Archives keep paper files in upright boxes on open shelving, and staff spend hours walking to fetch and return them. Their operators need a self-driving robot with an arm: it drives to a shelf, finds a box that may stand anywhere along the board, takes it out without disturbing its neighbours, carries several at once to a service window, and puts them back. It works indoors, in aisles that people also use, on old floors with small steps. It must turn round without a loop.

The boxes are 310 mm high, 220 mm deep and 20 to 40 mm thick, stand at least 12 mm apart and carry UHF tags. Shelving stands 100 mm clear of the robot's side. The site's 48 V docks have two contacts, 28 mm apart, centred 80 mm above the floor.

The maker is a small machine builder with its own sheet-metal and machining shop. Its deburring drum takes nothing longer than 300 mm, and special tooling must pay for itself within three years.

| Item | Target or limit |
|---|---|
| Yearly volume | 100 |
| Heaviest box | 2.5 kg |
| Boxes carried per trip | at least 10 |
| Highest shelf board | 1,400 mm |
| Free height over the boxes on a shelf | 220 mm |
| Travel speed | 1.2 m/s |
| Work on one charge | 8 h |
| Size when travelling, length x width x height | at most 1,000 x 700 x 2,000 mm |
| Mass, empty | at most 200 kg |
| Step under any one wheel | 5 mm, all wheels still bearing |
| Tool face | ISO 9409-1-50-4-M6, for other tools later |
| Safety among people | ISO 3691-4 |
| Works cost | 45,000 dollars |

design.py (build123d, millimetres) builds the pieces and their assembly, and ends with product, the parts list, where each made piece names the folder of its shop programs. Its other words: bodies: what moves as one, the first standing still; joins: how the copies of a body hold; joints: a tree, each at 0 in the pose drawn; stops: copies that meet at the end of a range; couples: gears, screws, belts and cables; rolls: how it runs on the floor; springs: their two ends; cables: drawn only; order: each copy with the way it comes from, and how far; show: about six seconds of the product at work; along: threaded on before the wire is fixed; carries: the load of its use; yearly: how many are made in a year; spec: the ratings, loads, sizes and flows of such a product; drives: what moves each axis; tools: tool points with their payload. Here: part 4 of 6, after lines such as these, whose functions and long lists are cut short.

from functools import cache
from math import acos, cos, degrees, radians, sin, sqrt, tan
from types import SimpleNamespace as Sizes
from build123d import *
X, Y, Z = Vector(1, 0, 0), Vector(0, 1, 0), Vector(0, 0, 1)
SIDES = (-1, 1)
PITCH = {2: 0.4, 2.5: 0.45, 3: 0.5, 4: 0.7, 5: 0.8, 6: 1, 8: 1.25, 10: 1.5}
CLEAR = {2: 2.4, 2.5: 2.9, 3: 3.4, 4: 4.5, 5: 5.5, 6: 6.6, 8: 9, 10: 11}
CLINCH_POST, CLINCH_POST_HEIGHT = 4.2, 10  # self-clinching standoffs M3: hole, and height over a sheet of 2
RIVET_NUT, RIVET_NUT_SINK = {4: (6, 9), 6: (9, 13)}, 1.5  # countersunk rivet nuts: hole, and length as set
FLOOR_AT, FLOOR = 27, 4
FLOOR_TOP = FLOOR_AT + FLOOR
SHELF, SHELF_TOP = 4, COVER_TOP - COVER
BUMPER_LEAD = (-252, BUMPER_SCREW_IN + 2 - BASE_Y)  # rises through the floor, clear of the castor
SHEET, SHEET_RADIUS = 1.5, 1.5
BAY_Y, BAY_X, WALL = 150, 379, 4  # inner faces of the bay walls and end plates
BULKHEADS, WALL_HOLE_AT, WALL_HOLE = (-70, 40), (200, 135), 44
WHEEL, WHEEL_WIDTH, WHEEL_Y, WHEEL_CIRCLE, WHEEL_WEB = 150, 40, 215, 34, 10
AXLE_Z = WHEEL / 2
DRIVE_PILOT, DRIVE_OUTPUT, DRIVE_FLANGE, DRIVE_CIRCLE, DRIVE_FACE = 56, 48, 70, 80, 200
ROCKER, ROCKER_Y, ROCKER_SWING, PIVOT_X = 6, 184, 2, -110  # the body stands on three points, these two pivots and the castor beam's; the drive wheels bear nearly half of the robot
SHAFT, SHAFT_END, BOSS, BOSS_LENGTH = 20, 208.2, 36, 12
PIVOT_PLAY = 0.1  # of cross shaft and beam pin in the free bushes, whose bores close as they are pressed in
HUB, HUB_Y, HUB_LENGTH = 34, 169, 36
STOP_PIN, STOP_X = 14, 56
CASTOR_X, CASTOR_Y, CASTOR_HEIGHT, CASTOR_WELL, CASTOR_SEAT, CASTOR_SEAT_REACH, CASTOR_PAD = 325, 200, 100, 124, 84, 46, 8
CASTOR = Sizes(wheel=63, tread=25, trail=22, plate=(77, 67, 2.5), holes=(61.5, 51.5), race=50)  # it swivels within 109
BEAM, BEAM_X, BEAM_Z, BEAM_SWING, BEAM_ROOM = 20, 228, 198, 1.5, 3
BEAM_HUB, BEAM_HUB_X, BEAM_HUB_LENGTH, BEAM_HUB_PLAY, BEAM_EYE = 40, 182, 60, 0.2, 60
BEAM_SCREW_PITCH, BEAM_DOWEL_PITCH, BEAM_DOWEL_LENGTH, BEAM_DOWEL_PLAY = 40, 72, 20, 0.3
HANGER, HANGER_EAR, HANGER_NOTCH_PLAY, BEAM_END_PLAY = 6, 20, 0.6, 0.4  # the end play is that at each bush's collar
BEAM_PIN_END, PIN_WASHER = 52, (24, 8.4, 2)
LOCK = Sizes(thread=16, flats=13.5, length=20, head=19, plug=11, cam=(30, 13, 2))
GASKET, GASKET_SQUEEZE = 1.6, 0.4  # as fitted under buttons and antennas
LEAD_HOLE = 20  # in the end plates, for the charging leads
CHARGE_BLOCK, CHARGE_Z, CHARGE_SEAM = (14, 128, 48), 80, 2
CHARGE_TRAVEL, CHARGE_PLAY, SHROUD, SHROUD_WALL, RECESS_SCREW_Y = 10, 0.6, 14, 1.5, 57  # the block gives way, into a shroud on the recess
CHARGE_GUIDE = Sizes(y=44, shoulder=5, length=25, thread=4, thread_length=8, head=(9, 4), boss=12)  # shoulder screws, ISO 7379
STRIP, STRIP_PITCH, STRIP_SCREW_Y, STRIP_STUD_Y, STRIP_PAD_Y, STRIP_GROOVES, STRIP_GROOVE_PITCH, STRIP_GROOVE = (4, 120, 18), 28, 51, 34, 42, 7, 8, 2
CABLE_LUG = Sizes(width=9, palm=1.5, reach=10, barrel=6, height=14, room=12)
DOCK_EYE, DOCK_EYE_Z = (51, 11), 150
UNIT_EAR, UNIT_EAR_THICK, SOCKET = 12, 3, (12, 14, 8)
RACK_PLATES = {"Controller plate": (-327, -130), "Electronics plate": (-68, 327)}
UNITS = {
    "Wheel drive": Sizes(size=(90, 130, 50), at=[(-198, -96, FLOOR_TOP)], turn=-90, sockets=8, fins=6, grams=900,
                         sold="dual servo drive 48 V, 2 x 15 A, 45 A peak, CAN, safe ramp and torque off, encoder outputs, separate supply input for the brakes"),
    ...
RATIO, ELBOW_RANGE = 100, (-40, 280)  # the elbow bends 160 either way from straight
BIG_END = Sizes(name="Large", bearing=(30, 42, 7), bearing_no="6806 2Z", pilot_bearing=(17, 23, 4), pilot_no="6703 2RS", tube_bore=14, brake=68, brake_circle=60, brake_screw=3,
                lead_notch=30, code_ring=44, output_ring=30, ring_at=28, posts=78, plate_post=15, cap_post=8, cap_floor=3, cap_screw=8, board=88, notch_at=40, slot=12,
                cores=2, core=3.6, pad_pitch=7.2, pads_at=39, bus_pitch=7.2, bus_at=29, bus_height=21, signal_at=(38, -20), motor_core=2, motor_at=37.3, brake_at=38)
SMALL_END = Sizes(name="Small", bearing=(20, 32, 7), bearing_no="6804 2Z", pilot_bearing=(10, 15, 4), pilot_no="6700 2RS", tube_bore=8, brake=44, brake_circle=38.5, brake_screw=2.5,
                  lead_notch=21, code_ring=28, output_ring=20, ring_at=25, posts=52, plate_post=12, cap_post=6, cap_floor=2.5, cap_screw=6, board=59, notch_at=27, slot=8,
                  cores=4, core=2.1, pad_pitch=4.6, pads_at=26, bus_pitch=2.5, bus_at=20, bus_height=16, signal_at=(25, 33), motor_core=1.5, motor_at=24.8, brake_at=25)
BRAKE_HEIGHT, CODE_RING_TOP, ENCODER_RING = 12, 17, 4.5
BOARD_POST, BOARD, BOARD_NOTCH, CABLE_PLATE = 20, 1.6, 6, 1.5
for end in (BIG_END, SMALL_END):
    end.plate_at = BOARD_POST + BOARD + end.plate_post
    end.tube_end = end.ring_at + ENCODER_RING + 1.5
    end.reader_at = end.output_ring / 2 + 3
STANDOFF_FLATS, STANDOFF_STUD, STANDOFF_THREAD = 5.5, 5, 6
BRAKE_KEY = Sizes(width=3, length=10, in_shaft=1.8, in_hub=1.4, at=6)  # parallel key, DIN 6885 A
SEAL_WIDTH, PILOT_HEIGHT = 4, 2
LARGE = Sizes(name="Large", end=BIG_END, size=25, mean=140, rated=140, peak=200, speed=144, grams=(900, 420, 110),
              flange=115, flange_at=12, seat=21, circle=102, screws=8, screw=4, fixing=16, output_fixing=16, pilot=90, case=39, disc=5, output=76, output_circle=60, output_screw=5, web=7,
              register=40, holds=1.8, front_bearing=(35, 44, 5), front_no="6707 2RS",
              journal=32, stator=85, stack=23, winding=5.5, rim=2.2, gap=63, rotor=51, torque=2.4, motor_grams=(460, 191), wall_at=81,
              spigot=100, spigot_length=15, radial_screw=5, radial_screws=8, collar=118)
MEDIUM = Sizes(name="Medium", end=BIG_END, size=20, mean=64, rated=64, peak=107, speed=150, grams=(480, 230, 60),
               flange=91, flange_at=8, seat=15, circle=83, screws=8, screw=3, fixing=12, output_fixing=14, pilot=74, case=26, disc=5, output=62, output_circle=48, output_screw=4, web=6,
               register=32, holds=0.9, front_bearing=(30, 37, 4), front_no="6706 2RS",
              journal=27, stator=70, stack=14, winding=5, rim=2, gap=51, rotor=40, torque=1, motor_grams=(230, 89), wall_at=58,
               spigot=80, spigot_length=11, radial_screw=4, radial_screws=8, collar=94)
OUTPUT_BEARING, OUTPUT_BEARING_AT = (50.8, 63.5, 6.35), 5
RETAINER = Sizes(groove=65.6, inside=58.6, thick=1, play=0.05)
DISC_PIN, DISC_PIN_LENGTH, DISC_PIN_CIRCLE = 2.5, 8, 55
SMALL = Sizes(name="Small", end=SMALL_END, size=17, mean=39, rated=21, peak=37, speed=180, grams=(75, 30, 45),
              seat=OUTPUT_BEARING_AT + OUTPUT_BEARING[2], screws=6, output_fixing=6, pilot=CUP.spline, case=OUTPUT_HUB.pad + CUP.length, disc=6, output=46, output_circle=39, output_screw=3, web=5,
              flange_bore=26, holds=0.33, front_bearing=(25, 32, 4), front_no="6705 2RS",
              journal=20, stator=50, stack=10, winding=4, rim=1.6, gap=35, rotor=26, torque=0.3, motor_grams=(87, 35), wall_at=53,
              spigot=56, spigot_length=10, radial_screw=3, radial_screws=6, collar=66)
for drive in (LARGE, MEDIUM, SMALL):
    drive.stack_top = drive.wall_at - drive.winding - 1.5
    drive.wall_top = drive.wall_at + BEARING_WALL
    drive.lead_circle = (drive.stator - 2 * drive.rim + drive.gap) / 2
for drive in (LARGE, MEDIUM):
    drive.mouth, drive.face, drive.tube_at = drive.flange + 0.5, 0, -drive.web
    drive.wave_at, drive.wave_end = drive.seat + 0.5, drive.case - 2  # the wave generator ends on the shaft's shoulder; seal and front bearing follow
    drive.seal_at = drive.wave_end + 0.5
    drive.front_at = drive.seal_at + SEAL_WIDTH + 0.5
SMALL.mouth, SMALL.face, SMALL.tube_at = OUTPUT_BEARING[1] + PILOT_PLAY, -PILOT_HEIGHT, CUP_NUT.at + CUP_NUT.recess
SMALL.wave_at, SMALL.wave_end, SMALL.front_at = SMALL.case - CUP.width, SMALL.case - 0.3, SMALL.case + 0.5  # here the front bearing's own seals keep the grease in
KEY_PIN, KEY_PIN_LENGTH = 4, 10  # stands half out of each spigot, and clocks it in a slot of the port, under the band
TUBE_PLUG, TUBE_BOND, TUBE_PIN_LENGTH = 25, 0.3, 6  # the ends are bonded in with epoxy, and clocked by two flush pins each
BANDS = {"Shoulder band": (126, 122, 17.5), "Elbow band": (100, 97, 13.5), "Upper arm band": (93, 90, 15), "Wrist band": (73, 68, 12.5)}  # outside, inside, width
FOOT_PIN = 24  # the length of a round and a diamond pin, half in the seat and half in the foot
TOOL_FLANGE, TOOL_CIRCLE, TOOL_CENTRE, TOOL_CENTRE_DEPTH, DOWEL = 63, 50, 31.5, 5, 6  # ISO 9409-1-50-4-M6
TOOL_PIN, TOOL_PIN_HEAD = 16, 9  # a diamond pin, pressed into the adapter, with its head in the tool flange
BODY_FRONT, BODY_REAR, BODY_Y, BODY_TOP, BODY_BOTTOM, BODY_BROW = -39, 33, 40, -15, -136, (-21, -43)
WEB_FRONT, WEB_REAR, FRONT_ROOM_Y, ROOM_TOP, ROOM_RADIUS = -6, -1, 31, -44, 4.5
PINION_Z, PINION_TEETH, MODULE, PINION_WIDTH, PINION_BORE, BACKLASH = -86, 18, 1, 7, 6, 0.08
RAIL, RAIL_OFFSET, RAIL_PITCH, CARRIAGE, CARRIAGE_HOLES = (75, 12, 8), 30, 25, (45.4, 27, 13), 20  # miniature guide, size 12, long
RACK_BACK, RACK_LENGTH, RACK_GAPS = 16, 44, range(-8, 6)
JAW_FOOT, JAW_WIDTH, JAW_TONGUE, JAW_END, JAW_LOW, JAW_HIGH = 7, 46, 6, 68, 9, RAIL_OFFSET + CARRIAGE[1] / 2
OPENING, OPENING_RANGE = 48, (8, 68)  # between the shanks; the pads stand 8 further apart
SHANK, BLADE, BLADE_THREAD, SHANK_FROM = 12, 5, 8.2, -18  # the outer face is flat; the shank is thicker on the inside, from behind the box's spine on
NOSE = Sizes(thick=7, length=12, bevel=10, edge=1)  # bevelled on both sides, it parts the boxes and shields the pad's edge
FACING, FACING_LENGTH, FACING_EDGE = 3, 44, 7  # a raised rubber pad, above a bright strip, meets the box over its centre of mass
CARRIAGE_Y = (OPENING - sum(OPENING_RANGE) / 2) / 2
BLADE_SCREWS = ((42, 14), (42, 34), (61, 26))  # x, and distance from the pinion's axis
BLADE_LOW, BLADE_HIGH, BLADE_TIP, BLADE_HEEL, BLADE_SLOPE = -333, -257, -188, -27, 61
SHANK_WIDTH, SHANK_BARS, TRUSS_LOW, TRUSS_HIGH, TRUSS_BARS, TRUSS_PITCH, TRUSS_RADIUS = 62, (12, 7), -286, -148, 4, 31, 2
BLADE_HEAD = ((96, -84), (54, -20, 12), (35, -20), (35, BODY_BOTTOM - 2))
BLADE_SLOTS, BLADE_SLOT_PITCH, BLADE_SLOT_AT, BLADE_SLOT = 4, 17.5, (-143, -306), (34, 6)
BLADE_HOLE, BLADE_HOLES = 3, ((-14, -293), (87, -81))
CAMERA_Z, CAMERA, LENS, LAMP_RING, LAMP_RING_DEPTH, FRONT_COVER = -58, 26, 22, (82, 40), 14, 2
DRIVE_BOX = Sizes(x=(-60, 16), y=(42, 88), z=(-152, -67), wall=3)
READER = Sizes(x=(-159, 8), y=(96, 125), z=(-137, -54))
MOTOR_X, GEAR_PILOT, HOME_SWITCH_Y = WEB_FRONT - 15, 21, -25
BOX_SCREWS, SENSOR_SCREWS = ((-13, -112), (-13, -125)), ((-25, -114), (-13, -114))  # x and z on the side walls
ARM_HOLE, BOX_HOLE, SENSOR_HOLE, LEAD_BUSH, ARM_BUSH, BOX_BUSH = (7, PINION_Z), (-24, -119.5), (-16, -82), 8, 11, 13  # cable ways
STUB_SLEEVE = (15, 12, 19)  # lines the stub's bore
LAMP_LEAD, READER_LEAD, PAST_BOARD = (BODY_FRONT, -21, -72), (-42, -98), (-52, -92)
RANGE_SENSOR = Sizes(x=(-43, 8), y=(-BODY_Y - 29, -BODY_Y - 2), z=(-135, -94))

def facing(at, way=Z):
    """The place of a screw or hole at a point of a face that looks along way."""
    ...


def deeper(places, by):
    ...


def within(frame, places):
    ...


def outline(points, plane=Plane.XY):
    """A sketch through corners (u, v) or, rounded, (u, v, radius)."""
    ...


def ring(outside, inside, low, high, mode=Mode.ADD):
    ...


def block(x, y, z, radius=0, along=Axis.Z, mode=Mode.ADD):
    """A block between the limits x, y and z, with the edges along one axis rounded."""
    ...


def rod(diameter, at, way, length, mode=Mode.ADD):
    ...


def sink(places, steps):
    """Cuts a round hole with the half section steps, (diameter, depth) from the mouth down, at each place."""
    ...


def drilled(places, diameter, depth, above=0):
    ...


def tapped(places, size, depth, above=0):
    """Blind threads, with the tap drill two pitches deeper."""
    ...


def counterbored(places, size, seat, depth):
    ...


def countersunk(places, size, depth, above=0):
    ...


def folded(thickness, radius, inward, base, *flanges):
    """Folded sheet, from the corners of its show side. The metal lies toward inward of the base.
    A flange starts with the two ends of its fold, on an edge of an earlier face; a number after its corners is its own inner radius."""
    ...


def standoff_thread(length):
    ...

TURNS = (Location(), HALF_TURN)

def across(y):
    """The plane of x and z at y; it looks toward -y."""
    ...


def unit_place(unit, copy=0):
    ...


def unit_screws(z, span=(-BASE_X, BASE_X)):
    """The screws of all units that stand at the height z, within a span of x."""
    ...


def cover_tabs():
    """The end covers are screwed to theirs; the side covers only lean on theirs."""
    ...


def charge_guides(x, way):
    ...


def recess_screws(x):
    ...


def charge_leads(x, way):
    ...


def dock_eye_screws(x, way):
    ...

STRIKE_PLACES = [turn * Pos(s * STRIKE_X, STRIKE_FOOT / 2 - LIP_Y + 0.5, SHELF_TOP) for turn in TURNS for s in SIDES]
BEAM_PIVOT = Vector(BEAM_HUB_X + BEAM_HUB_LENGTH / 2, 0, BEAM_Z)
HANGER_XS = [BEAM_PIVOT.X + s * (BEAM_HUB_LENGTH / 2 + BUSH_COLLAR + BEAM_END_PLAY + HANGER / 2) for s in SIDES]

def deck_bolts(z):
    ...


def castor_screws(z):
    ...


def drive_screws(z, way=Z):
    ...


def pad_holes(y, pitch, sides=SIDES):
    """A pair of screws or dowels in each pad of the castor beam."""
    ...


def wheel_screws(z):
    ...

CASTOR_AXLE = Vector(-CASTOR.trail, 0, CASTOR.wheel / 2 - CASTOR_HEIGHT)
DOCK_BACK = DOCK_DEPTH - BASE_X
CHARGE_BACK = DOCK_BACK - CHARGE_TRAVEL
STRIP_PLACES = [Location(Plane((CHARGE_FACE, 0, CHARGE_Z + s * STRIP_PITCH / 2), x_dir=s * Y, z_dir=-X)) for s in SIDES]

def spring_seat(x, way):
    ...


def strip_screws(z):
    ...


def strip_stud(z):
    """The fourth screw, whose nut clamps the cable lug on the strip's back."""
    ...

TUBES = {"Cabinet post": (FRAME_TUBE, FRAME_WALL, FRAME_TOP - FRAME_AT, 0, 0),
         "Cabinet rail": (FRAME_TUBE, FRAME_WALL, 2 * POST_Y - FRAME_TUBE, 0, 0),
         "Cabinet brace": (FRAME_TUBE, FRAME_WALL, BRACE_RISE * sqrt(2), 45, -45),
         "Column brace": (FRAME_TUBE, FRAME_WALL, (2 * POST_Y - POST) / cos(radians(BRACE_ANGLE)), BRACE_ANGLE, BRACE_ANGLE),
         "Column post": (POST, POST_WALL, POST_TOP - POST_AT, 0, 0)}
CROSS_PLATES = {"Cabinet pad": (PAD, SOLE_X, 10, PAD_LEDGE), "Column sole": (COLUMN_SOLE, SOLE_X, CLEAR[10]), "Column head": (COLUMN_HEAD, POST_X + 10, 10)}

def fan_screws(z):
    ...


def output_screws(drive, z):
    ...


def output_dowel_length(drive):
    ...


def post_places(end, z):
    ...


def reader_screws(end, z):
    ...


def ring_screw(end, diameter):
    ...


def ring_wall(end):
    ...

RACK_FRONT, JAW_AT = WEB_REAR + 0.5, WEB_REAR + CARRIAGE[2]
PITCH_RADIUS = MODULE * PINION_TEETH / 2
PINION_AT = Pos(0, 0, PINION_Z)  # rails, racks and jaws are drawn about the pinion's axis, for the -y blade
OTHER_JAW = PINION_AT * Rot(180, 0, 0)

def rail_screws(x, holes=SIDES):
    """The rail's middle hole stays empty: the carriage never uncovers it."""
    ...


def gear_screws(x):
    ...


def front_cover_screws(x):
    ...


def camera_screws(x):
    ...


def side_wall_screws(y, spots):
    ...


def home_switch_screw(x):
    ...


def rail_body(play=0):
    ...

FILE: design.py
def make_rail():
    with BuildPart() as rail:
        add(rail_body())
        sink(rail_screws(WEB_REAR + RAIL[2], (-1, 0, 1)), [(6, 0), (6, 4.5), (3.5, 4.5), (3.5, RAIL[2])])
    return rail.part


def carriage_screws(x):
    return [facing((x, s * CARRIAGE_HOLES / 2 - CARRIAGE_Y, RAIL_OFFSET + t * CARRIAGE_HOLES / 2), X) for s in SIDES for t in SIDES]


def make_carriage():
    length, width, _ = CARRIAGE
    with BuildPart() as carriage:
        block((WEB_REAR + 3, JAW_AT), (-CARRIAGE_Y - length / 2, length / 2 - CARRIAGE_Y), (RAIL_OFFSET - width / 2, RAIL_OFFSET + width / 2))
        add(rail_body(0.05), mode=Mode.SUBTRACT)
        drilled(carriage_screws(JAW_AT), 3, 3.5)
    return carriage.part


def rack_screws(x):
    return [facing((x, s * CARRIAGE_HOLES / 2 - CARRIAGE_Y, RACK_BACK - 3), X) for s in SIDES]


JAW_OUTER = -CARRIAGE_Y - JAW_WIDTH / 2
TOOTH_PITCH = radians(180) * MODULE


def make_rack():
    flank = tan(radians(20))
    with BuildPart() as rack:
        block((RACK_FRONT, JAW_AT), (JAW_OUTER, JAW_OUTER + RACK_LENGTH), (PITCH_RADIUS - MODULE, RACK_BACK))
        for y in [k * TOOTH_PITCH for k in RACK_GAPS]:  # a tooth of the pinion stands in the gap at y = 0
            half = TOOTH_PITCH / 4 + BACKLASH / 2
            gap = [(half + MODULE * flank, PITCH_RADIUS - MODULE), (half - 1.25 * MODULE * flank, PITCH_RADIUS + 1.25 * MODULE)]
            extrude(outline([(y + u, z) for u, z in gap] + [(y - u, z) for u, z in gap[::-1]], Plane.YZ.offset(RACK_FRONT)), JAW_AT - RACK_FRONT, mode=Mode.SUBTRACT)
        tapped(rack_screws(JAW_AT), 2.5, 6)
    return rack.part


def make_pinion():
    """Involute teeth about z, on a hub with a set screw for the flat of the gear head's shaft."""
    base, tip, root = PITCH_RADIUS * cos(radians(20)), PITCH_RADIUS + MODULE, PITCH_RADIUS - 1.25 * MODULE
    involute = lambda r: degrees(tan(acos(min(base / r, 1))) - acos(min(base / r, 1)))
    half = lambda r: 90 / PINION_TEETH - degrees(BACKLASH / 2 / PITCH_RADIUS) + involute(PITCH_RADIUS) - involute(r)
    at = lambda r, angle: (r * cos(radians(angle)), r * sin(radians(angle)))
    radii = [base + (tip - base) * k / 4 for k in range(5)]
    with BuildPart() as pinion:
        with BuildSketch():
            with BuildLine():
                for k in range(PINION_TEETH):
                    middle = 360 * k / PINION_TEETH
                    for s in SIDES:
                        Line(at(root, middle + s * half(base)), at(base, middle + s * half(base)))
                        Spline([at(r, middle + s * half(r)) for r in radii])
                    RadiusArc(at(tip, middle + half(tip)), at(tip, middle - half(tip)), tip)
                    RadiusArc(at(root, middle + 360 / PINION_TEETH - half(base)), at(root, middle + half(base)), root)
            make_face()
        extrude(amount=PINION_WIDTH)
        ring(13, 0, PINION_WIDTH, PINION_WIDTH + 7)
        drilled([Pos(0, 0, PINION_WIDTH + 7)], PINION_BORE, PINION_WIDTH + 7)
        drilled([facing((6.5, 0, PINION_WIDTH + 4), X)], 3, 4.5)
    return pinion.part


def blade_screws(y):
    """From inside, through the jaw's tongue."""
    return [facing((x, y, z), Y) for x, z in BLADE_SCREWS]

def jaw_outline():
    foot, inner, blade = JAW_AT + JAW_FOOT, JAW_TONGUE - OPENING / 2, -OPENING / 2
    return [(JAW_AT, JAW_OUTER), (BODY_REAR + 1, JAW_OUTER), (BODY_REAR + 1, blade), (JAW_END, blade), (JAW_END, inner), (foot, inner), (foot, JAW_OUTER + JAW_WIDTH), (JAW_AT, JAW_OUTER + JAW_WIDTH)]


def make_jaw():
    with BuildPart() as jaw:
        extrude(outline(jaw_outline(), Plane.XY.offset(JAW_LOW)), JAW_HIGH - JAW_LOW)
        drilled(carriage_screws(JAW_AT + JAW_FOOT), CLEAR[3], JAW_FOOT)
        drilled(rack_screws(JAW_AT + JAW_FOOT), CLEAR[2.5], JAW_FOOT)
        countersunk(blade_screws(JAW_TONGUE - OPENING / 2), 4, JAW_TONGUE)
    return jaw.part


def slant(z, inset=0):
    """x and z of a point of the blade, inset from its slanting rear edge."""
    return BLADE_HEEL + (z - BLADE_LOW) / tan(radians(BLADE_SLOPE)) - inset, z


BLADE_LENGTH = BLADE_HEEL - BLADE_TIP
NOSE_AT = BLADE_LENGTH - NOSE.length
GRIP_X, GRIP_Z = slant((BLADE_LOW + FACING_EDGE + BLADE_HIGH) / 2, NOSE_AT - FACING_LENGTH / 2)  # the middle of the pads


def blade_sketch(y):
    """Head, lattice shank and slotted blade."""
    (head_x, _), neck, bay, lowest = BLADE_HEAD[0], BLADE_HEAD[-1][1], TRUSS_PITCH, TRUSS_HIGH - TRUSS_BARS * TRUSS_PITCH
    front, back = SHANK_WIDTH - SHANK_BARS[0], SHANK_BARS[1]
    corners = [(*slant(BLADE_LOW, BLADE_LENGTH), 2), (*slant(BLADE_LOW), 2), (head_x, BLADE_LOW + (head_x - BLADE_HEEL) * tan(radians(BLADE_SLOPE))), *BLADE_HEAD,
               slant(neck, SHANK_WIDTH), (*slant(BLADE_HIGH, SHANK_WIDTH), 2), (*slant(BLADE_HIGH, BLADE_LENGTH), 2)]
    windows = [[slant(TRUSS_HIGH - bay + 4, back), slant(TRUSS_HIGH, back), slant(TRUSS_HIGH, front - 5)], [slant(TRUSS_LOW, back), slant(lowest - 4, back), slant(lowest + bay - 4, front), slant(TRUSS_LOW, front)]]
    windows += [[slant(z - bay + 4, back), slant(z - 4, back), slant(z + bay - 4, front), slant(z + 4, front)] for z in range(lowest + bay, TRUSS_HIGH, bay)]
    cuts = [outline([(*p, TRUSS_RADIUS) for p in window]) for window in windows]  # between the shank's diagonal bars
    whole = outline(corners)
    with BuildSketch(across(y)) as sketch:
        add(whole)
        add(cuts, mode=Mode.SUBTRACT)
        with Locations([(BLADE_SLOT_AT[0] + k * BLADE_SLOT_PITCH, BLADE_SLOT_AT[1]) for k in range(BLADE_SLOTS)]):
            SlotOverall(*BLADE_SLOT, rotation=BLADE_SLOPE, mode=Mode.SUBTRACT)
    return sketch.sketch


def nose_bevels(side):
    """The outer and the inner bevel. Each starts on the lower end of its crease, with x along it and y toward the edge."""
    (x, z), (top_x, top_z), planes = slant(BLADE_LOW, BLADE_LENGTH - NOSE.bevel), slant(BLADE_HIGH, BLADE_LENGTH - NOSE.bevel), []
    for way, inset in ((side, 0), (-side, NOSE.thick)):
        along, out = Vector(top_x - x, 0, top_z - z) * -way, Vector(-NOSE.bevel, -way * (NOSE.thick - NOSE.edge) / 2, 0)
        planes.append(Plane((x, side * (OPENING / 2 + SHANK - inset), z), x_dir=along, z_dir=along.cross(out)))
    return planes


def box_room():
    """x and z of the corners of the inner face's hollow, in which the box lies: up behind the nose, and down before the shank."""
    low, high = BLADE_LOW - 10, BLADE_LOW + (SHANK_FROM + SHANK_WIDTH - BLADE_HEEL) * tan(radians(BLADE_SLOPE)) + 10
    return [slant(low, NOSE_AT), slant(high, NOSE_AT), (SHANK_FROM, high), (SHANK_FROM, low)]


def blade_threads(side):
    return within(PINION_AT if side < 0 else OTHER_JAW, blade_screws(-OPENING / 2))


def blade_holes(side):
    return [facing((x, side * OPENING / 2, z), -side * Y) for x, z in BLADE_HOLES]


def make_blade(side):
    """The -y blade hangs on the upper jaw, the +y one on the lower."""
    with BuildPart() as blade:
        extrude(blade_sketch(side * OPENING / 2), SHANK, side * Y)
        extrude(outline(box_room(), across(side * OPENING / 2)), SHANK - BLADE, side * Y, mode=Mode.SUBTRACT)
        nose = box_room()[:2]
        extrude(outline(nose + [(x - 2 * NOSE.length, z) for x, z in nose[::-1]], across(side * OPENING / 2)), SHANK - NOSE.thick, side * Y, mode=Mode.SUBTRACT)
        for bevel in nose_bevels(side):
            with BuildSketch(bevel):
                Rectangle(2 * BLADE_LENGTH, 2 * NOSE.bevel, align=(Align.CENTER, Align.MIN))
            extrude(amount=NOSE.thick, mode=Mode.SUBTRACT)
        tapped(blade_threads(side), 4, BLADE_THREAD)
        drilled(blade_holes(side), BLADE_HOLE, SHANK)
    return blade.part


def make_blade_facing():
    with BuildPart() as sheet:
        extrude(blade_sketch(0), FACING / 2, both=True)
        low, rear, front = BLADE_LOW + FACING_EDGE, NOSE_AT - FACING_LENGTH, NOSE_AT
        extrude(outline([slant(low, front), slant(low, rear), slant(BLADE_HIGH + 1, rear), slant(BLADE_HIGH + 1, front)], Plane.XZ), FACING, both=True, mode=Mode.INTERSECT)
    return sheet.part


def make_gear_motor():
    """Servo motor with brake and encoder on a right-angle planetary head."""
    with BuildPart() as motor:
        block((MOTOR_X - 15, WEB_FRONT), (-17, 17), (PINION_Z - 14, PINION_Z + 14), 2, Axis.X)
        rod(27, (MOTOR_X, 0, PINION_Z), Y, 62)
        rod(GEAR_PILOT - 0.05, (WEB_FRONT, 0, PINION_Z), X, 4)
        drilled([facing((WEB_FRONT + 4, 0, PINION_Z), X)], PINION_BORE + 0.05, 14)
        drilled(gear_screws(WEB_FRONT), 3, 7)
    return motor.part


def make_gear_shaft():
    with BuildPart() as shaft:
        ring(PINION_BORE - 0.01, 0, WEB_FRONT - 9.9 - RACK_FRONT, PINION_WIDTH + 7)
        block((PINION_BORE / 2 - 0.5, PINION_BORE), (-3, 3), (PINION_WIDTH, PINION_WIDTH + 7), mode=Mode.SUBTRACT)
    return shaft.part


def make_home_switch():
    with BuildPart() as switch:
        block((WEB_REAR, WEB_REAR + 5), (HOME_SWITCH_Y - 5, HOME_SWITCH_Y + 5), (PINION_Z - 5, PINION_Z + 7))
        drilled(home_switch_screw(WEB_REAR + 5), CLEAR[2], 5)
    return switch.part


def make_camera():
    front = WEB_FRONT - 30
    with BuildPart() as camera:
        block((front, WEB_FRONT), (-CAMERA / 2, CAMERA / 2), (CAMERA_Z - CAMERA / 2, CAMERA_Z + CAMERA / 2), 2, Axis.X)
        rod(LENS, (front, 0, CAMERA_Z), -X, 36)
        rod(LENS + 2, (front - 35, 0, CAMERA_Z), -X, 6)
        drilled([facing((front - 41, 0, CAMERA_Z), -X)], LENS - 3, 1.5)
        drilled(camera_screws(WEB_FRONT), 3, 6)
    return camera.part


def ring_lamp_screws(x):
    return [facing((x, s * 22, CAMERA_Z), X) for s in SIDES]


def make_front_cover():
    with BuildPart() as cover:
        block((BODY_FRONT - FRONT_COVER, BODY_FRONT), (-BODY_Y, BODY_Y), (BODY_BOTTOM, BODY_BROW[1] + 3), 3, Axis.X)
        drilled([facing((BODY_FRONT, 0, CAMERA_Z), X)], LENS + 4, FRONT_COVER)
        drilled(front_cover_screws(BODY_FRONT - FRONT_COVER) + ring_lamp_screws(BODY_FRONT) + [facing(LAMP_LEAD, X)], CLEAR[3], FRONT_COVER)
    return cover.part


RING_LAMP_BACK = BODY_FRONT - FRONT_COVER


def make_ring_lamp():
    outside, inside = LAMP_RING
    with BuildPart() as lamp:
        rod(outside - 24, (RING_LAMP_BACK, 0, CAMERA_Z), -X, 5)
        rod(outside, (RING_LAMP_BACK - 5, 0, CAMERA_Z), -X, LAMP_RING_DEPTH - 1)
        sink([facing((RING_LAMP_BACK - 4 - LAMP_RING_DEPTH, 0, CAMERA_Z), -X)], [(inside, 0), (LENS + 4, 7), (LENS + 4, LAMP_RING_DEPTH + 4)])
        drilled(ring_lamp_screws(RING_LAMP_BACK), 3, 7)
    return lamp.part


def make_diffuser():
    with BuildPart() as diffuser:
        rod(LAMP_RING[0] - 1, (RING_LAMP_BACK - 4 - LAMP_RING_DEPTH, 0, CAMERA_Z), -X, 1)
        rod(LAMP_RING[1], (RING_LAMP_BACK, 0, CAMERA_Z), -X, 30, Mode.SUBTRACT)
    return diffuser.part


def box_lid_screws(y):
    return [facing((x, y, z), Y) for x in (DRIVE_BOX.x[0] + 5, DRIVE_BOX.x[1] - 5) for z in (DRIVE_BOX.z[0] + 5, DRIVE_BOX.z[1] - 5)]


def reader_bracket_screws(x):
    return [facing((x, DRIVE_BOX.y[1] - 14, z), X) for z in (-92, -125)]


GRIP_BOARD_AT = Location(Plane((sum(DRIVE_BOX.x) / 2, DRIVE_BOX.y[1] - 2, sum(DRIVE_BOX.z) / 2), x_dir=-Z, z_dir=-Y))


def make_drive_box():
    (x0, x1), (y0, y1), (z0, z1), wall = DRIVE_BOX.x, DRIVE_BOX.y, DRIVE_BOX.z, DRIVE_BOX.wall
    with BuildPart() as box:
        block((x0, x1), (y0, y1 - 2), (z0, z1), 2, Axis.Y)
        block((BODY_FRONT, x1 - 2), (BODY_Y, y0), (BODY_BOTTOM, z1))
        block((x0 + wall, x1 - wall), (y0 + wall, y1), (z0 + wall, z1 - wall), 2, Axis.Y, Mode.SUBTRACT)
        for p in box_lid_screws(y0):
            rod(9, p.position, Y, y1 - 2 - y0)
        for p in reader_bracket_screws(x1):
            rod(9, p.position, -X, 7)
        corner = [slant(z0, SHANK_WIDTH + 1.5), (x1 + 5, z0), slant(z0 + 15, SHANK_WIDTH + 1.5)]
        extrude(outline(corner, across(y0)), OPENING_RANGE[1] / 2 + SHANK + 1 - y0, Y, mode=Mode.SUBTRACT)  # room for the open blade
        drilled(box_lid_screws(y1 - 2), 4, 8)
        drilled(reader_bracket_screws(x1), 4, 7)
        drilled([facing((MOTOR_X, y0 + wall, PINION_Z), Y)], 29, y0 + wall - BODY_Y)
        drilled(side_wall_screws(y0 + wall, [BOX_HOLE, ARM_HOLE]), 10, y0 + wall - BODY_Y)
        drilled(side_wall_screws(y0 + wall, BOX_SCREWS), CLEAR[3], y0 + wall - BODY_Y)
    return box.part


def make_box_lid():
    y = DRIVE_BOX.y[1]
    with BuildPart() as lid:
        block(DRIVE_BOX.x, (y - 2, y), DRIVE_BOX.z, 2, Axis.Y)
        drilled(box_lid_screws(y), CLEAR[3], 2)
        drilled(within(GRIP_BOARD_AT, post_places(SMALL_END, 0)), CLINCH_POST, 2)
        drilled(side_wall_screws(y, [READER_LEAD]), LEAD_BUSH, 2)
    return lid.part


def tag_reader_screws(y):
    return [facing((READER.x[1] - 14, y, z), Y) for z in (READER.z[0] + 15, READER.z[1] - 15)]


def make_reader_bracket():
    x, y, low, high = DRIVE_BOX.x[1] + 2, READER.y[1] + 2, READER.z[0] + 3, -27
    with BuildPart() as bracket:
        add(folded(2, 2, -Y, [(-24, y, low), (x, y, low), (x, y, -80), (x - 8, y, -72), (x - 8, y, high), (-24, y, high)],
                   [(x, y, low), (x, y, -80), (x, DRIVE_BOX.y[1] - 22, -80), (x, DRIVE_BOX.y[1] - 22, low)]))
        fillet(bracket.edges().filter_by(Axis.Y).group_by(Axis.Z)[-1], 4)
        drilled(reader_bracket_screws(x), CLEAR[3], 2)
        drilled(tag_reader_screws(y), CLEAR[4], 2)
    return bracket.part


def make_tag_reader():
    with BuildPart() as reader:
        block(READER.x, READER.y, READER.z, 2, Axis.Z)
        rod(36, (DRIVE_BOX.x[0] - 12, READER.y[0], sum(READER.z) / 2), -Y, 6)
        drilled(tag_reader_screws(READER.y[1]), 4, 8)
    return reader.part


def make_sensor_plate():
    with BuildPart() as plate:
        block((RANGE_SENSOR.x[0], -7), (-BODY_Y - 2, -BODY_Y), (RANGE_SENSOR.z[0] + 2, RANGE_SENSOR.z[1] + 23), 5, Axis.Y)
        drilled(side_wall_screws(-BODY_Y - 2, SENSOR_SCREWS), CLEAR[3], 2)
        drilled(side_wall_screws(-BODY_Y - 2, [SENSOR_HOLE]), LEAD_BUSH, 2)
    return plate.part


SENSOR_PLUG = Vector(RANGE_SENSOR.x[1] - 9, RANGE_SENSOR.y[0], sum(RANGE_SENSOR.z) / 2)


def make_range_sensor():
    with BuildPart() as sensor:
        block(RANGE_SENSOR.x, RANGE_SENSOR.y, RANGE_SENSOR.z, 2, Axis.X)
        rod(14, SENSOR_PLUG, -Y, 22)
        rod(11, SENSOR_PLUG, -Y, 48)
        rod(7, SENSOR_PLUG, -Y, 54)
        counterbored(side_wall_screws(RANGE_SENSOR.y[0], SENSOR_SCREWS), 3, 6, RANGE_SENSOR.y[1] - RANGE_SENSOR.y[0])
        drilled([facing((RANGE_SENSOR.x[0], sum(RANGE_SENSOR.y) / 2, SENSOR_PLUG.Z + s * 9), -X) for s in SIDES], 11, 1)
    return sensor.part


# ======================================================================================================================
# The list of pieces
# ======================================================================================================================

WHITE, BLACK, DARK, ARM_GREY = "#ececec paint", "#1c1c1c paint", "#4a4a4a paint", "#7c7c7e paint"
S235, DC01, AL6061, AL5052, CASTING = "mild steel S235", "steel DC01", "aluminium 6061-T6", "aluminium 5052-H32", "aluminium A356"
pieces = {}


def made(material, finish, *names):
    for name in names:
        pieces[name] = {"folder": name.lower().replace(" ", "_"), "material": material, "finish": finish}


def bought(name, sold, material, finish, grams, threads=None):
    pieces[name] = {"bought": sold, "material": material, "finish": finish, "grams": grams, **({"threads": threads} if threads else {})}


def bought_bearing(name, number, bore, outside, width):
    for race in ("inner", "outer"):
        bought(f"{name} {race} ring", f"ball bearing {number}, {bore} x {outside} x {width}", "bearing steel", "bright steel", round((outside**2 - bore**2) * width * 0.002, 1))


def bought_diamond_pin(name, diameter, length):
    bought(name, f"diamond dowel pin {diameter} x {length}, shank m6, head g6, hardened and ground", "steel", "bright steel", round(0.005 * diameter**2 * length, 1))


def threads(places, size, depth, male=False, pitch=None):
    return [{"male": male, "d": size, "pitch": pitch or PITCH[size], "from": tuple(p.position), "to": tuple((p * Pos(0, 0, -depth)).position)} for p in places]


# ---- Base
made(S235, BLACK, "Floor", "Bay wall", "Bulkhead", "End plate", "Battery frame", "Shelf", "Deck post", "Cover tab", "Rear kerb", "Strike", "Castor seat", "Shaft boss", "Rocker", "Rocker hub", "Stop pin")
made(S235, BLACK, "Beam hanger", "Castor beam", "Beam hub", "Castor arm")
made("steel C45", "blackened steel", "Cross shaft", "Beam pin")
made("ABS", "#ececec plastic", "Front cover", "Rear cover", "Side cover", "Scanner corner", "Plain corner")
made("PA12", "#3c3c3c paint", "Dock recess")
made("acetal (POM)", "#2a2a2a plastic", "Charge block", "Battery runner")
made("stainless steel 304", "stainless steel", "Charge spring")
made("copper", "nickel", "Charge strip")
made(DC01, "#d8d8d8 paint", "Long neck panel", "Short neck panel", "Front neck panel", "Rear neck panel")
made(AL6061, DARK, "Deck")
made("FR4", "green", "Relay board")
bought("Bush", "flanged sintered bronze bush 20 x 26 x 15", "sintered bronze", "bronze", 28)
CABLE_BUSHES = {"Cable bush": (LEAD_HOLE, WALL, 14), "Wall bush": (WALL_HOLE, WALL, 38), "Floor bush": (LEAD_BUSH, FLOOR, 5), "Gripper bush": (LEAD_BUSH, 2, 5),
                "Arm bush": (ARM_BUSH, 2, 8), "Box bush": (BOX_BUSH, BODY_Y - FRONT_ROOM_Y, 10)}
for name, (hole, wall, bore) in CABLE_BUSHES.items():
    bought(name, f"push-in rubber grommet for a {hole} mm hole, bore {bore}", "rubber EPDM", "black rubber", round(0.06 * hole, 1))
bought("Shaft washer", "large washer 8.4 x 30 x 3", "steel", "zinc steel", 15)
bought("Pin washer", "large washer ISO7093 M8, 24 x 2", "steel", "zinc steel", 6)
pieces["Beam screw, thread lock"] = {"bought": "ISO4762 M10x20"}
pieces["Beam dowel"] = {"bought": f"ISO2338 {DOWEL}x{BEAM_DOWEL_LENGTH}"}
SERVO = "servo gear motor 48 V 400 W with a 0.6 N m brake and a safety encoder, planetary gearbox 20 to 1, flange output"
bought("Drive case", SERVO, "aluminium", "black paint", 2900, threads(drive_screws(0), 6, 10))
bought("Drive output", SERVO, "steel", "bright steel", 450, threads(wheel_screws(DRIVE_FACE - ROCKER_Y), 6, 12))
bought("Wheel", "AGV drive wheel 150 x 40, polyurethane on an aluminium centre, 200 kg", "polyurethane", "black rubber", 950)
SWIVEL = "AGV castor with sealed swivel, wheel 63 x 25 polyurethane, height 100, 100 kg"
bought("Castor plate", SWIVEL, "zinc steel", "zinc steel", 153)
bought("Castor fork", SWIVEL, "zinc steel", "zinc steel", 194)
bought("Castor wheel", SWIVEL, "polyurethane", "black rubber", 87)
for name, long, grams in (("Long bumper", True, 260), ("Corner bumper", False, 55)):
    bought(name, f"pressure-sensitive safety edge 9 x 15, hollow, switching travel 2, on a steel-cored foot, bent to order, {name.lower()}", "rubber EPDM", "#303030 plastic", grams)
bought("Battery", "slide-in lithium iron phosphate battery 48 V 50 Ah with a 50 A fuse, protection, balancing, thermistors and charge counter, reporting by CAN", "steel", "#1e1e20 paint", 24000)
bought("Battery socket", "floating drawer connector 58 V 100 A, two poles and four signal pins, on its stand", "PBT", "black plastic", 140)
bought("Cable lug", "right-angle ring terminal, 6 mm2, M4", "copper", "nickel", 5)
bought("Guide screw", "shoulder screw 5 x 25, M4", "stainless steel", "stainless steel", 6, threads([Pos()], CHARGE_GUIDE.thread, CHARGE_GUIDE.thread_length, True))
bought("Neck spacer", "aluminium spacer 4.3 x 10 x 3", "aluminium", "aluminium", 0.5)
for name, unit in UNITS.items():
    bought(name, unit.sold, "aluminium", "#55585c paint" if unit.fins else "#2b2b2b plastic", unit.grams)
bought("Shelf ranger", "laser distance sensor 24 V 2 W, 30 to 1000 mm", "PBT", "black plastic", 60)
bought("Scanner", "safety laser scanner 24 V 4 W, 270 degrees, switched protective fields to 4 m, scan data by Ethernet, flange mounted, two plugged leads", "aluminium", "#141414 plastic", 420)
bought("Docking camera", "infrared docking camera 12 V 3 W", "aluminium", "black plastic", 70, threads(dock_eye_screws(-BAY_X - WALL, X), 4, 8))
bought("Service socket", "snap-in RJ45 keystone socket", "PC", "black plastic", 6)
PANEL_THREAD = threads([Pos()], 22, 14, True, 1.5)
STOP_BUTTON = "emergency stop button 22 mm, 40 mm head, twist release, 2 NC, with yellow ring"
bought("Stop button", STOP_BUTTON, "PA6", "#e2bc1c plastic", 45, PANEL_THREAD)
bought("Stop head", STOP_BUTTON, "PA6", "#e23a30 plastic", 12)
bought("Start button", "industrial push button 22 mm, momentary, 1 NO, lit green 24 V", "PA6", "#18a838 plastic", 35, PANEL_THREAD)
bought("Power button", "stainless push button 22 mm, latching, 2 NO, 24 V 3 A", "stainless steel", "stainless steel", 40, PANEL_THREAD)
bought("Isolator", "key-operated battery isolator 22 mm, 58 V 100 A", "PA6", "#c0281e plastic", 90, PANEL_THREAD)
bought("Brake release", "key selector switch 22 mm, three positions, one with spring return, two poles each way, 58 V 5 A", "PA6", "black plastic", 60, PANEL_THREAD)
bought("Charge socket", "touch-proof panel socket 22 mm with cap, two poles 58 V 30 A and two pilot contacts", "PA6", "black plastic", 40, PANEL_THREAD)
bought("Button nut", "panel nut M22 x 1.5", "PA6", "black plastic", 2, threads([Pos(0, 0, 6)], 22, 6, False, 1.5))
CAM_LOCK = "cam lock 16 x 20, cam 30, keyed alike"
bought("Panel lock", CAM_LOCK, "zinc", "chrome", 14, threads([Pos()], LOCK.thread, LOCK.length, True, 1))
bought("Lock plug", CAM_LOCK, "zinc", "zinc steel", 12)
bought("Lock cam", CAM_LOCK, "zinc steel", "zinc steel", 7)
bought("Lock nut", "panel nut M16 x 1", "brass", "nickel", 4, threads([Pos(0, 0, 3)], 16, 3, False, 1))
bought("Antenna", "Wi-Fi antenna 2.4 and 5 GHz, folded whip on a stud foot", "ABS", "black plastic", 45, threads([Pos()], 12, 12, True, 1))
bought("Button gasket", "flat gasket 22 x 28 x 2", "rubber EPDM", "black rubber", 0.4)
bought("Antenna gasket", "flat gasket 12 x 42 x 2", "rubber EPDM", "black rubber", 2)
bought("Antenna nut", "panel nut M12 x 1", "brass", "nickel", 3, threads([Pos(0, 0, 3)], 12, 3, False, 1))
STANDOFFS = sorted({BOARD_POST, BIG_END.plate_post, BIG_END.cap_post, SMALL_END.plate_post, SMALL_END.cap_post})
for length in STANDOFFS:
    bought(f"Standoff M3x{length}", f"hexagon standoff M3 x {length}, male and female", "brass", "nickel", round(0.2 * length, 1),
           threads([Pos()], 3, STANDOFF_STUD, True) + threads([Pos(0, 0, length)], 3, standoff_thread(length)))

# ---- Cabinet, column and racks
made(S235, BLACK, *TUBES, *CROSS_PLATES, "Sill")
made("galvanised steel DX51D", "zinc steel", *RACK_PLATES)
made(DC01, "#202020 paint", "Near side panel", "Far side panel", "Rear door")
made(DC01, WHITE, "Hood", "Hood back", "Lid", "Saddle", "Column face", "Column end")
made(DC01, "#5a5a5a paint", "Front recess")
made(AL6061, "aluminium", "Arm seat")
made(AL5052, DARK, "Column top")
made(AL5052, WHITE, "Tray")
made("ABS", "#dcdcdc plastic", "Divider")
made("ABS", "#ececec plastic", "Left cheek", "Right cheek")
made("ABS", "#242424 plastic", "Left infill", "Right infill")
bought("Spacer", "aluminium spacer 5.3 x 10 x 10", "aluminium", "aluminium", 1.5)
bought("Fan", "axial fan 80 x 80 x 25, 24 V 2 W, with threaded corners", "PBT", "black plastic", 85, threads(fan_screws(0), 4, 10))
bought("Status lamp", "LED bar lamp, blue, 24 V 2 W", "PC", "#38a8ff plastic", 15)
for size, (hole, length) in RIVET_NUT.items():
    bought(f"Rivet nut M{size}", f"blind rivet nut M{size}, countersunk head, sheet 1.5-3.5, steel", "zinc steel", "zinc steel", round(0.1 * size**2, 1), threads([Pos(0, 0, -length / 2)], size, length / 2))
pieces["Terminal nut"] = {"bought": "ISO10511 M4"}
pieces["Clinch nut"] = {"bought": "CLINCH M4"}
pieces["Clinch standoff"] = {"bought": f"STANDOFF M3x{CLINCH_POST_HEIGHT + 2}"}
pieces["Insert"] = {"bought": "INSERT M3x6"}
pieces["Foot dowel"] = {"bought": f"ISO2338 {DOWEL}x{FOOT_PIN}"}
bought_diamond_pin("Foot diamond pin", DOWEL, FOOT_PIN)
bought_diamond_pin("Tool dowel", DOWEL, TOOL_PIN)

# ---- Arm
made(CASTING, ARM_GREY, "Shoulder housing", "Elbow housing", "Wrist housing", "Knee")
made(CASTING, "#3a3a3c paint", "Hand housing")
pieces["Dark wrist housing"] = {**pieces["Wrist housing"], "finish": "#3a3a3c paint"}
made("PA12", "#303032 paint", "Shoulder cap", "Elbow cap", "Wrist cap", "Hand cap")
made(AL6061, ARM_GREY, "Upper arm tube", "Forearm tube", "Shoulder tube end", "Elbow tube end", "Forearm tube end")
made(AL6061, "#5c5c5e paint", "Arm foot", "Foot lug")
made(AL6061, "aluminium", "Tool flange", "Tool adapter")
made("rubber NBR", "#858587 plastic", *BANDS)
for drive in (LARGE, MEDIUM):
    made(AL6061, "aluminium", f"{drive.name} adapter disc")
    reducer = f"strain wave reducer, short hollow unit {drive.size}, {RATIO} to 1, mean {drive.mean} N m, peak {drive.peak} N m"
    bought(f"{drive.name} reducer case", reducer, "alloy steel", "grey steel", drive.grams[0])
    bought(f"{drive.name} reducer output", reducer, "bearing steel", "bright steel", drive.grams[1], threads(output_screws(drive, 0), drive.output_screw, 2.5 * drive.output_screw))
    bought(f"{drive.name} wave generator", reducer, "bearing steel", "bright steel", drive.grams[2])
    bought(f"{drive.name} shaft seal", f"shaft seal {drive.front_bearing[0]} x {drive.front_bearing[1]} x {SEAL_WIDTH}", "rubber NBR", "black rubber", 3)
CUP_SET = f"strain wave reducer, cup component set {SMALL.size}, {RATIO} to 1, 24 N m, wave generator without hub and bored {SMALL.journal}"
bought("Circular spline", CUP_SET, "cast iron", "grey steel", SMALL.grams[0])
bought("Flexspline", CUP_SET, "alloy steel", "bright steel", SMALL.grams[1])
bought("Small wave generator", CUP_SET, "bearing steel", "bright steel", SMALL.grams[2])
for race, grams in (("inner", 19), ("outer", 21)):
    bought(f"Output bearing {race} ring", "thin section bearing {} x {} x {}, four-point, 4 kN, sealed".format(*OUTPUT_BEARING), "bearing steel", "bright steel", grams)
bought("Retaining ring", f"spiral retaining ring for a bore of {OUTPUT_BEARING[1]}, {RETAINER.thick} thick, groove {RETAINER.groove}", "spring steel", "blackened steel", 5)
pieces["Retaining ring"]["flexible"] = True  # two turns of flat wire, wound into the groove by hand
made("steel C45", "bright steel", "Output hub", "Cup nut")
made(AL6061, "aluminium", "Spline carrier", "Bearing spacer")
pieces["Carrier pin"] = {"bought": f"ISO2338 {DISC_PIN}x{DISC_PIN_LENGTH}"}
bought("Brake key", f"parallel key DIN6885 A {BRAKE_KEY.width} x {BRAKE_KEY.width} x {BRAKE_KEY.length}, steel C45", "steel C45", "bright steel", 0.7)
for drive in (LARGE, MEDIUM, SMALL):
    made(AL6061, "aluminium", f"{drive.name} output flange")
    made("alloy steel 42CrMo4", "bright steel", f"{drive.name} motor shaft")
    made("stainless steel 303", "stainless steel", f"{drive.name} cable tube")
    motor = f"frameless torque motor {drive.stator} x {drive.stack}, bore {drive.rotor}, 48 V, {drive.torque} N m"
    bought(f"{drive.name} stator", motor, "laminated silicon steel", "copper", drive.motor_grams[0])
    bought(f"{drive.name} rotor", motor, "steel ring with neodymium magnets", "nickel", drive.motor_grams[1])
    bought_bearing(f"{drive.name} front bearing", drive.front_no, *drive.front_bearing)
    brake = f"flat spring-applied brake {drive.holds} N m, 48 V 6 W, {drive.end.brake} x {BRAKE_HEIGHT}, hollow"
    bought(f"{drive.name} brake", brake, "steel", "blackened steel", round(0.04 * drive.end.brake**2))
    bought(f"{drive.name} brake hub", brake, "steel", "bright steel", round(0.035 * drive.end.code_ring**2))
    bought_diamond_pin(f"{drive.name} output dowel", drive.output_screw, output_dowel_length(drive))

pieces["Key pin"] = {"bought": f"ISO2338 {KEY_PIN}x{KEY_PIN_LENGTH}"}
pieces["Tube pin"] = {"bought": f"ISO2338 {KEY_PIN}x{TUBE_PIN_LENGTH}", "finish": ARM_GREY}
for end in (BIG_END, SMALL_END):
    made("FR4", "green", f"{end.name} joint board")
    made(AL5052, "aluminium", f"{end.name} cable plate")
    bought_bearing(f"{end.name} bearing", end.bearing_no, *end.bearing)
    bought_bearing(f"{end.name} pilot bearing", end.pilot_no, *end.pilot_bearing)
    incremental, absolute = f"incremental magnetic encoder kit {end.code_ring}, 3.3 V, 16384 steps", f"absolute magnetic encoder kit {end.output_ring}, 3.3 V, 19 bit, multi-turn without battery"
    bought(f"{end.name} code ring", incremental, "steel", "blackened steel", end.code_ring // 3)
    bought(f"{end.name} code reader", incremental, "FR4", "black plastic", 1)
    bought(f"{end.name} output ring", absolute, "steel", "blackened steel", end.output_ring // 2, threads(ring_screw(end, end.output_ring), 3, ring_wall(end)))
    bought(f"{end.name} output reader", absolute, "aluminium", "blue plastic", 5, threads(reader_screws(end, end.plate_at), 2, 3.6))

# ---- Gripper
made(AL6061, "#9c9c9c paint", "Gripper body", "Jaw")
bought("Cable sleeve", "EPDM tube {} x {}, cut to {}".format(*STUB_SLEEVE), "rubber EPDM", "black rubber", 1.4)
made("steel C45", "blackened steel", "Rack", "Pinion")
made("aluminium 7075-T6", "#a0a0a0 aluminium", "Near blade", "Far blade")
made("rubber NBR", "#9a9a9a plastic", "Blade facing")
made(AL5052, "#9c9c9c paint", "Gripper cover", "Box lid", "Reader bracket")
made(AL5052, "#262626 paint", "Sensor plate")
made("PA12", "#9c9c9c paint", "Drive box")
GUIDE = "profile rail and carriage miniature 12, long, 75 long, 3.72 kN"
bought("Rail", GUIDE, "bearing steel", "bright steel", 47)
bought("Carriage", GUIDE, "bearing steel", "bright steel", 54, threads(carriage_screws(JAW_AT), 3, 3.5))
GEAR_MOTOR = "servo gear motor 48 V 40 W with brake and encoder, right-angle planetary gearbox 20 to 1, 1.2 N m"
bought("Gear motor", GEAR_MOTOR, "steel", "black paint", 330, threads(gear_screws(WEB_FRONT), 3, 7))
bought("Gear shaft", GEAR_MOTOR, "steel", "bright steel", 8)
bought("Home switch", "inductive proximity switch 10 x 12 x 5, 3.3 V", "PBT", "yellow plastic", 2)
bought("Camera", "single-pair Ethernet camera 5 MP 12 V 3 W with lens", "aluminium", "#8c8c8c paint", 110, threads(camera_screws(WEB_FRONT), 3, 6))
bought("Ring lamp", "LED ring lamp 82, 12 V 2 W", "aluminium", "#303030 paint", 110, threads(ring_lamp_screws(RING_LAMP_BACK), 3, 7))
bought("Diffuser", "LED ring lamp 82, 12 V 2 W", "acrylic", "#ffffff plastic", 5)
bought("Tag reader", "UHF RFID reader with antenna 12 V 3 W", "ABS", "#1a1a1a plastic", 330, threads(tag_reader_screws(READER.y[1]), 4, 8))
bought("Range sensor", "laser distance sensor 12 V 1 W with M12 plug", "ABS", "#2a2a2a plastic", 70)


# ======================================================================================================================
# Where each copy goes, what it moves with, and the order of assembly
# ======================================================================================================================

copies, bodies, joins, joints, couples, drives, stops, order = {}, {"base": []}, [], [], [], [], [], []
HERE = Location()


def toward(place, way=Z):
    """A direction of a place, in the robot's frame."""
    return (place * Pos(way)).position - place.position


def spot(place, *at):
    return (place * Pos(*at)).position


def put(piece, place, body):
    copies.setdefault(piece, []).append(place)
    bodies.setdefault(body, []).append(name := f"{piece}-{len(copies[piece])}")
    return name


def step(steps, names, way=None, travel=60, **more):
    steps.append({"put": names, **({"from": [round(v, 6) for v in way], "travel": travel} if way else {}), **more})


def fit(steps, piece, place=HERE, way=Z, travel=60, body="base", **joined):
    """Fits one copy, and joins it to earlier ones: weld=[...], press=[...], glue=[...]."""
    name = put(piece, place, body)
    step(steps, [name], way, travel)
    joins.extend([name, other, how] for how, others in joined.items() for other in others)
    return name


def fit_all(steps, piece, places, travel=25, body="base", side=1, **joined):
    """Fits copies along their own axes; those that come the same way share a step."""
    names, ways = [], {}
    for place in places:
        names.append(put(piece, place, body))
        ways.setdefault(tuple(round(v, 5) + 0 for v in toward(place) * side), []).append(names[-1])
    for way, together in ways.items():
        step(steps, together, Vector(way), travel)
    joins.extend([name, other, how] for name in names for how, others in joined.items() for other in others)
    return names


def screws(steps, standard, size, length, places, body="base", travel=0, bright=False):
    """All screws go in with medium thread locker, but for those in plastics. Button heads and bright ones are stainless, the others of class 10.9 or 12.9."""
    kind = {"ISO4762": "Cap screw", "ISO7380": "Button screw", "ISO10642": "Countersunk screw", "ISO4026": "Set screw"}[standard]
    pieces.setdefault(name := f"{kind} M{size}x{length}", {"bought": f"{standard} M{size}x{length}", **({"finish": "stainless steel"} if bright or standard == "ISO7380" else {})})
    return fit_all(steps, name, places, travel or length + 3, body)


def fit_group(steps, name, inner, way, travel):
    steps.append({"group": name, "steps": inner})
    step(steps, ["@" + name], way, travel)


def hinge(name, on, moves, at, axis, limits=None, **more):
    joints.append({"name": name, "type": "hinge", "on": on, "moves": moves, "at": tuple(at), "axis": tuple(axis), **({"range": limits} if limits else {}), **more})


wheels = []


def fit_castor(steps, name, x, y, on):
    top = Pos(x, y, CASTOR_HEIGHT)
    parts = [put("Castor plate", top, on), put("Castor fork", top, f"{name} fork"), put("Castor wheel", top * facing(CASTOR_AXLE, Y), f"{name} castor")]
    step(steps, parts, -Z, 110)
    screws(steps, "ISO4762", 8, 12, within(top, castor_screws(-CASTOR.plate[2])), on, 110)
    hinge(f"{name} swivel", on, f"{name} fork", top.position, Z)
    hinge(f"{name} castor", f"{name} fork", f"{name} castor", top.position + CASTOR_AXLE, Y)
    wheels.append([f"{name} castor", parts[2]])


def fit_panel_part(steps, piece, place, nut, wall, nut_height, gasket=None):
    if gasket:
        fit(steps, gasket, place * Pos(0, 0, -GASKET_SQUEEZE), toward(place), 20)
    seat = place * Pos(0, 0, GASKET if gasket else 0)
    names = [put(piece, seat, "base")] + ([put("Stop head", seat, "base")] if piece == "Stop button" else [])
    step(steps, names, toward(place), 55)
    fit(steps, nut, place * Pos(0, 0, -wall - nut_height), -toward(place), 45 if nut == "Button nut" else 16)


def fit_lock(steps, place):
    step(steps, [put("Panel lock", place, "base"), put("Lock plug", place, "base")], toward(place), 30)
    fit(steps, "Lock nut", place * Pos(0, 0, -SHEET - 3), -toward(place), 25)
    fit(steps, "Lock cam", place, -toward(place), 10)


# ---- Chassis: welded, then powder coated; the grommets go in after the coat
floor = fit(order, "Floor", way=None)
walls = [fit(order, "Bay wall", Pos(0, s * (BAY_Y + WALL / 2), 0), Z, 150, weld=[floor]) for s in SIDES]
for x in BULKHEADS:
    fit(order, "Bulkhead", Pos(x, 0, 0), Z, 150, weld=[floor, *walls])
end_plates = [fit(order, piece, HERE, Z, 150, weld=[floor, *walls]) for piece in ("End plate", "Battery frame")]
BOSS_PLACES = [Location(Plane((PIVOT_X, s * (BAY_Y + WALL), AXLE_Z), x_dir=X, z_dir=s * Y)) for s in SIDES]
for place, wall in zip(BOSS_PLACES, walls):
    fit(order, "Shaft boss", place, toward(place), 40, weld=[wall])
fit_all(order, "Cover tab", cover_tabs(), 30, weld=[floor])
fit(order, "Rear kerb", way=X, travel=20, weld=[floor])
shelf = fit(order, "Shelf", weld=walls + end_plates)
# Each boss's set screw presses the beam's pin the way that its load does: down at the front, up at the rear
HANGER_BOSSES = [Location(Plane((x + s * HANGER / 2, 0, BEAM_Z), x_dir=s * Z, z_dir=s * X)) for s, x in zip(SIDES, HANGER_XS)]
for x, place in zip(HANGER_XS, HANGER_BOSSES):
    hanger = fit(order, "Beam hanger", Pos(x, 0, 0), weld=walls)
    fit(order, "Shaft boss", place, toward(place), 40, weld=[hanger])  # for welding, a bar holds both in line, and a sleeve on it spaces the hangers
fit_all(order, "Deck post", deck_bolts(SHELF_TOP), weld=[shelf])
fit_all(order, "Strike", STRIKE_PLACES, weld=[shelf])
fit_all(order, "Floor bush", [turn * Pos(*BUMPER_LEAD, FLOOR_TOP) for turn in TURNS], 15, press=[floor])
for s, wall in zip(SIDES, walls):
    fit(order, "Wall bush", facing((-WALL_HOLE_AT[0], s * (BAY_Y + WALL), WALL_HOLE_AT[1]), s * Y), s * Y, 20, press=[wall])

# ---- Running gear: the beam carries both rear castors. Its pads, and the arms' faces on them, are bare of powder
body, steps = "castor beam", []
beam = fit(steps, "Castor beam", way=None, body=body)
hub_ends = [facing(BEAM_PIVOT + s * BEAM_HUB_LENGTH / 2 * X, -s * X) for s in SIDES]
hub = fit(steps, "Beam hub", hub_ends[0], -X, 40, body, weld=[beam])
fit_all(steps, "Bush", hub_ends, body=body, side=-1, press=[hub])
fit_all(steps, "Beam dowel", pad_holes(ROCKER_Y + ROCKER - BEAM_DOWEL_LENGTH, BEAM_DOWEL_PITCH), body=body, press=[beam])
fit_group(order, body, steps, Z, 190)
fit(order, "Beam pin", facing(BEAM_PIVOT, X), X, 200)
pin_ends = [facing(BEAM_PIVOT + s * BEAM_PIN_END * X, s * X) for s in SIDES]
fit_all(order, "Pin washer", pin_ends)
screws(order, "ISO7380", 8, 16, deeper(pin_ends, -PIN_WASHER[2]))
BOSS_SCREW = facing((-(SHAFT - PIVOT_PLAY) / 2 - 8, 0, BOSS_LENGTH / 2), -X)
screws(order, "ISO4026", 5, 8, [HANGER_BOSSES[0] * BOSS_SCREW])
step(order, [put("Set screw M5x8", HANGER_BOSSES[1] * BOSS_SCREW, "base")], path=[(0, 0, -40), (160, 0, 0)])  # through the empty battery bay
for s, side, wall in zip(SIDES, ("near", "far"), walls):
    steps = []
    arm = fit(steps, "Castor arm", Pos(0, s * (ROCKER_Y + ROCKER / 2), 0), None, body=body)
    fit(steps, "Castor seat", Pos(CASTOR_X, s * CASTOR_Y, CASTOR_HEIGHT) * TURNS[s > 0], -Z, 40, body, weld=[arm])
    fit_group(order, f"{side} castor arm", steps, s * Y, 120)
    fit_all(order, "Beam screw, thread lock", pad_holes(ROCKER_Y + ROCKER, BEAM_SCREW_PITCH, [s]), body=body)  # class 12.9, 60 N m
    stops.append({"joint": body, "at": -s * BEAM_SWING, "between": [beam, wall]})
hinge(body, "base", body, BEAM_PIVOT, X, [-BEAM_SWING, BEAM_SWING], holds_by="load")  # the floor sets its angle

# ---- Running gear: each rocker carries a drive wheel and a front castor
fit(order, "Cross shaft", facing((PIVOT_X, 0, AXLE_Z), Y), -Y, 500)
screws(order, "ISO4026", 5, 8, [p * BOSS_SCREW for p in BOSS_PLACES])
for s, side, wall in zip(SIDES, ("near", "far"), walls):
    body, steps, out = f"{side} rocker", [], s * Y
    at = lambda x, y: Location(Plane((x, s * y, AXLE_Z), x_dir=X, z_dir=out))
    rocker = fit(steps, "Rocker", Pos(0, s * (ROCKER_Y + ROCKER / 2), 0), None, body=body)
    hub = fit(steps, "Rocker hub", at(PIVOT_X, HUB_Y), out, 40, body, weld=[rocker])
    pin = fit(steps, "Stop pin", at(STOP_X, BAY_Y), -out, 40, body, weld=[rocker])
    fit(steps, "Castor seat", Pos(-CASTOR_X, s * CASTOR_Y, CASTOR_HEIGHT) * TURNS[s > 0], -Z, 40, body, weld=[rocker])
    fit_all(steps, "Bush", [at(PIVOT_X, HUB_Y), at(PIVOT_X, HUB_Y + HUB_LENGTH) * Rot(180, 0, 0)], body=body, side=-1, press=[hub])
    face = at(0, ROCKER_Y)
    motor = [put("Drive case", face, body), put("Drive output", face, f"{side} wheel")]
    step(steps, motor, -out, 40)
    screws(steps, "ISO7380", 6, 16, within(face, drive_screws(ROCKER)), body)
    fit_group(order, body, steps, out, 290)
    fit(order, "Shaft washer", at(PIVOT_X, SHAFT_END), out, 20)
    screws(order, "ISO4762", 8, 16, [at(PIVOT_X, SHAFT_END + 3)])
    wheel = put("Wheel", face, f"{side} wheel")
    step(order, [wheel], path=[tuple(out * 10), (0, 0, -160)])
    screws(order, "ISO4762", 6, 20, within(face, wheel_screws(DRIVE_FACE - ROCKER_Y + WHEEL_WEB)), f"{side} wheel")
    hinge(body, "base", body, (PIVOT_X, s * HUB_Y, AXLE_Z), Y, [-ROCKER_SWING, ROCKER_SWING], holds_by="load")  # the floor sets its angle
    stops += [{"joint": body, "at": end * ROCKER_SWING, "between": [pin, wall]} for end in SIDES]
    hinge(f"{side} wheel", body, f"{side} wheel", (0, s * WHEEL_Y, AXLE_Z), Y)
    drives.append({"joint": f"{side} wheel", "by": motor, "rated": 23, "peak": 35, "speed": 917, "brake": True})
    wheels.append([f"{side} wheel", wheel])
    fit_castor(order, f"{side} front", -CASTOR_X, s * CASTOR_Y, body)
    fit_castor(order, f"{side} rear", CASTOR_X, s * CASTOR_Y, "castor beam")


def fit_units(steps, z):
    for name, unit in sorted(UNITS.items(), key=lambda item: item[1].at[0][0]):
        for k in (k for k, at in enumerate(unit.at) if at[2] == z):
            fit(steps, name, unit_place(unit, k), travel=160)
    screws(steps, "ISO4762", 4, 8, deeper(unit_screws(z), -UNIT_EAR_THICK))


# ---- Electrics of the base
fit_all(order, "Cable bush", charge_leads(-BAY_X, X) + [facing((-BAY_X, 0, DOCK_EYE_Z), X)], 10, press=end_plates[:1])
recess = fit(order, "Dock recess", way=-X, travel=40)
screws(order, "ISO10642", 3, 8, recess_screws(DOCK_BACK), bright=True)
SPRING_AT = spring_seat(-BAY_X - WALL, -X)[0]
spring = fit(order, "Charge spring", SPRING_AT, -X, 30)
steps = []
insulator = fit(steps, "Charge block", way=None, body="contacts")
for k, at in enumerate(STRIP_PLACES):
    inner, stud = [], at * strip_stud(0)[0]
    fit(inner, "Charge strip", at, None, body="contacts")
    screws(inner, "ISO10642", 4, 12, [stud * Pos(0, 0, STRIP[0])], "contacts", bright=True)
    fit(inner, "Cable lug", stud, X, 15, "contacts")
    fit(inner, "Terminal nut", stud * facing((0, 0, -CABLE_LUG.palm), -Z), X, 15, "contacts")
    fit_group(steps, f"pole {k + 1}", inner, -X, 25)
    screws(steps, "ISO10642", 4, 12, within(at, strip_screws(STRIP[0])), "contacts")
fit_group(order, "charging contacts", steps, -X, 40)
guides = [put("Guide screw", place, "contacts") for place in charge_guides(CHARGE_BACK, X)]
step(order, guides, path=[(110, 0, 0), (0, 0, 160)])
# The dock presses the contacts in by 4; a wall presses them home, behind the safety edge's whole stroke
joints.append({"name": "contacts", "type": "slide", "on": "base", "moves": "contacts", "at": (CHARGE_BACK, 0, CHARGE_Z), "axis": [1, 0, 0], "range": [0, CHARGE_TRAVEL]})
stops += [{"joint": "contacts", "at": 0, "between": [guides[0], recess]}, {"joint": "contacts", "at": CHARGE_TRAVEL, "between": [insulator, recess]}]
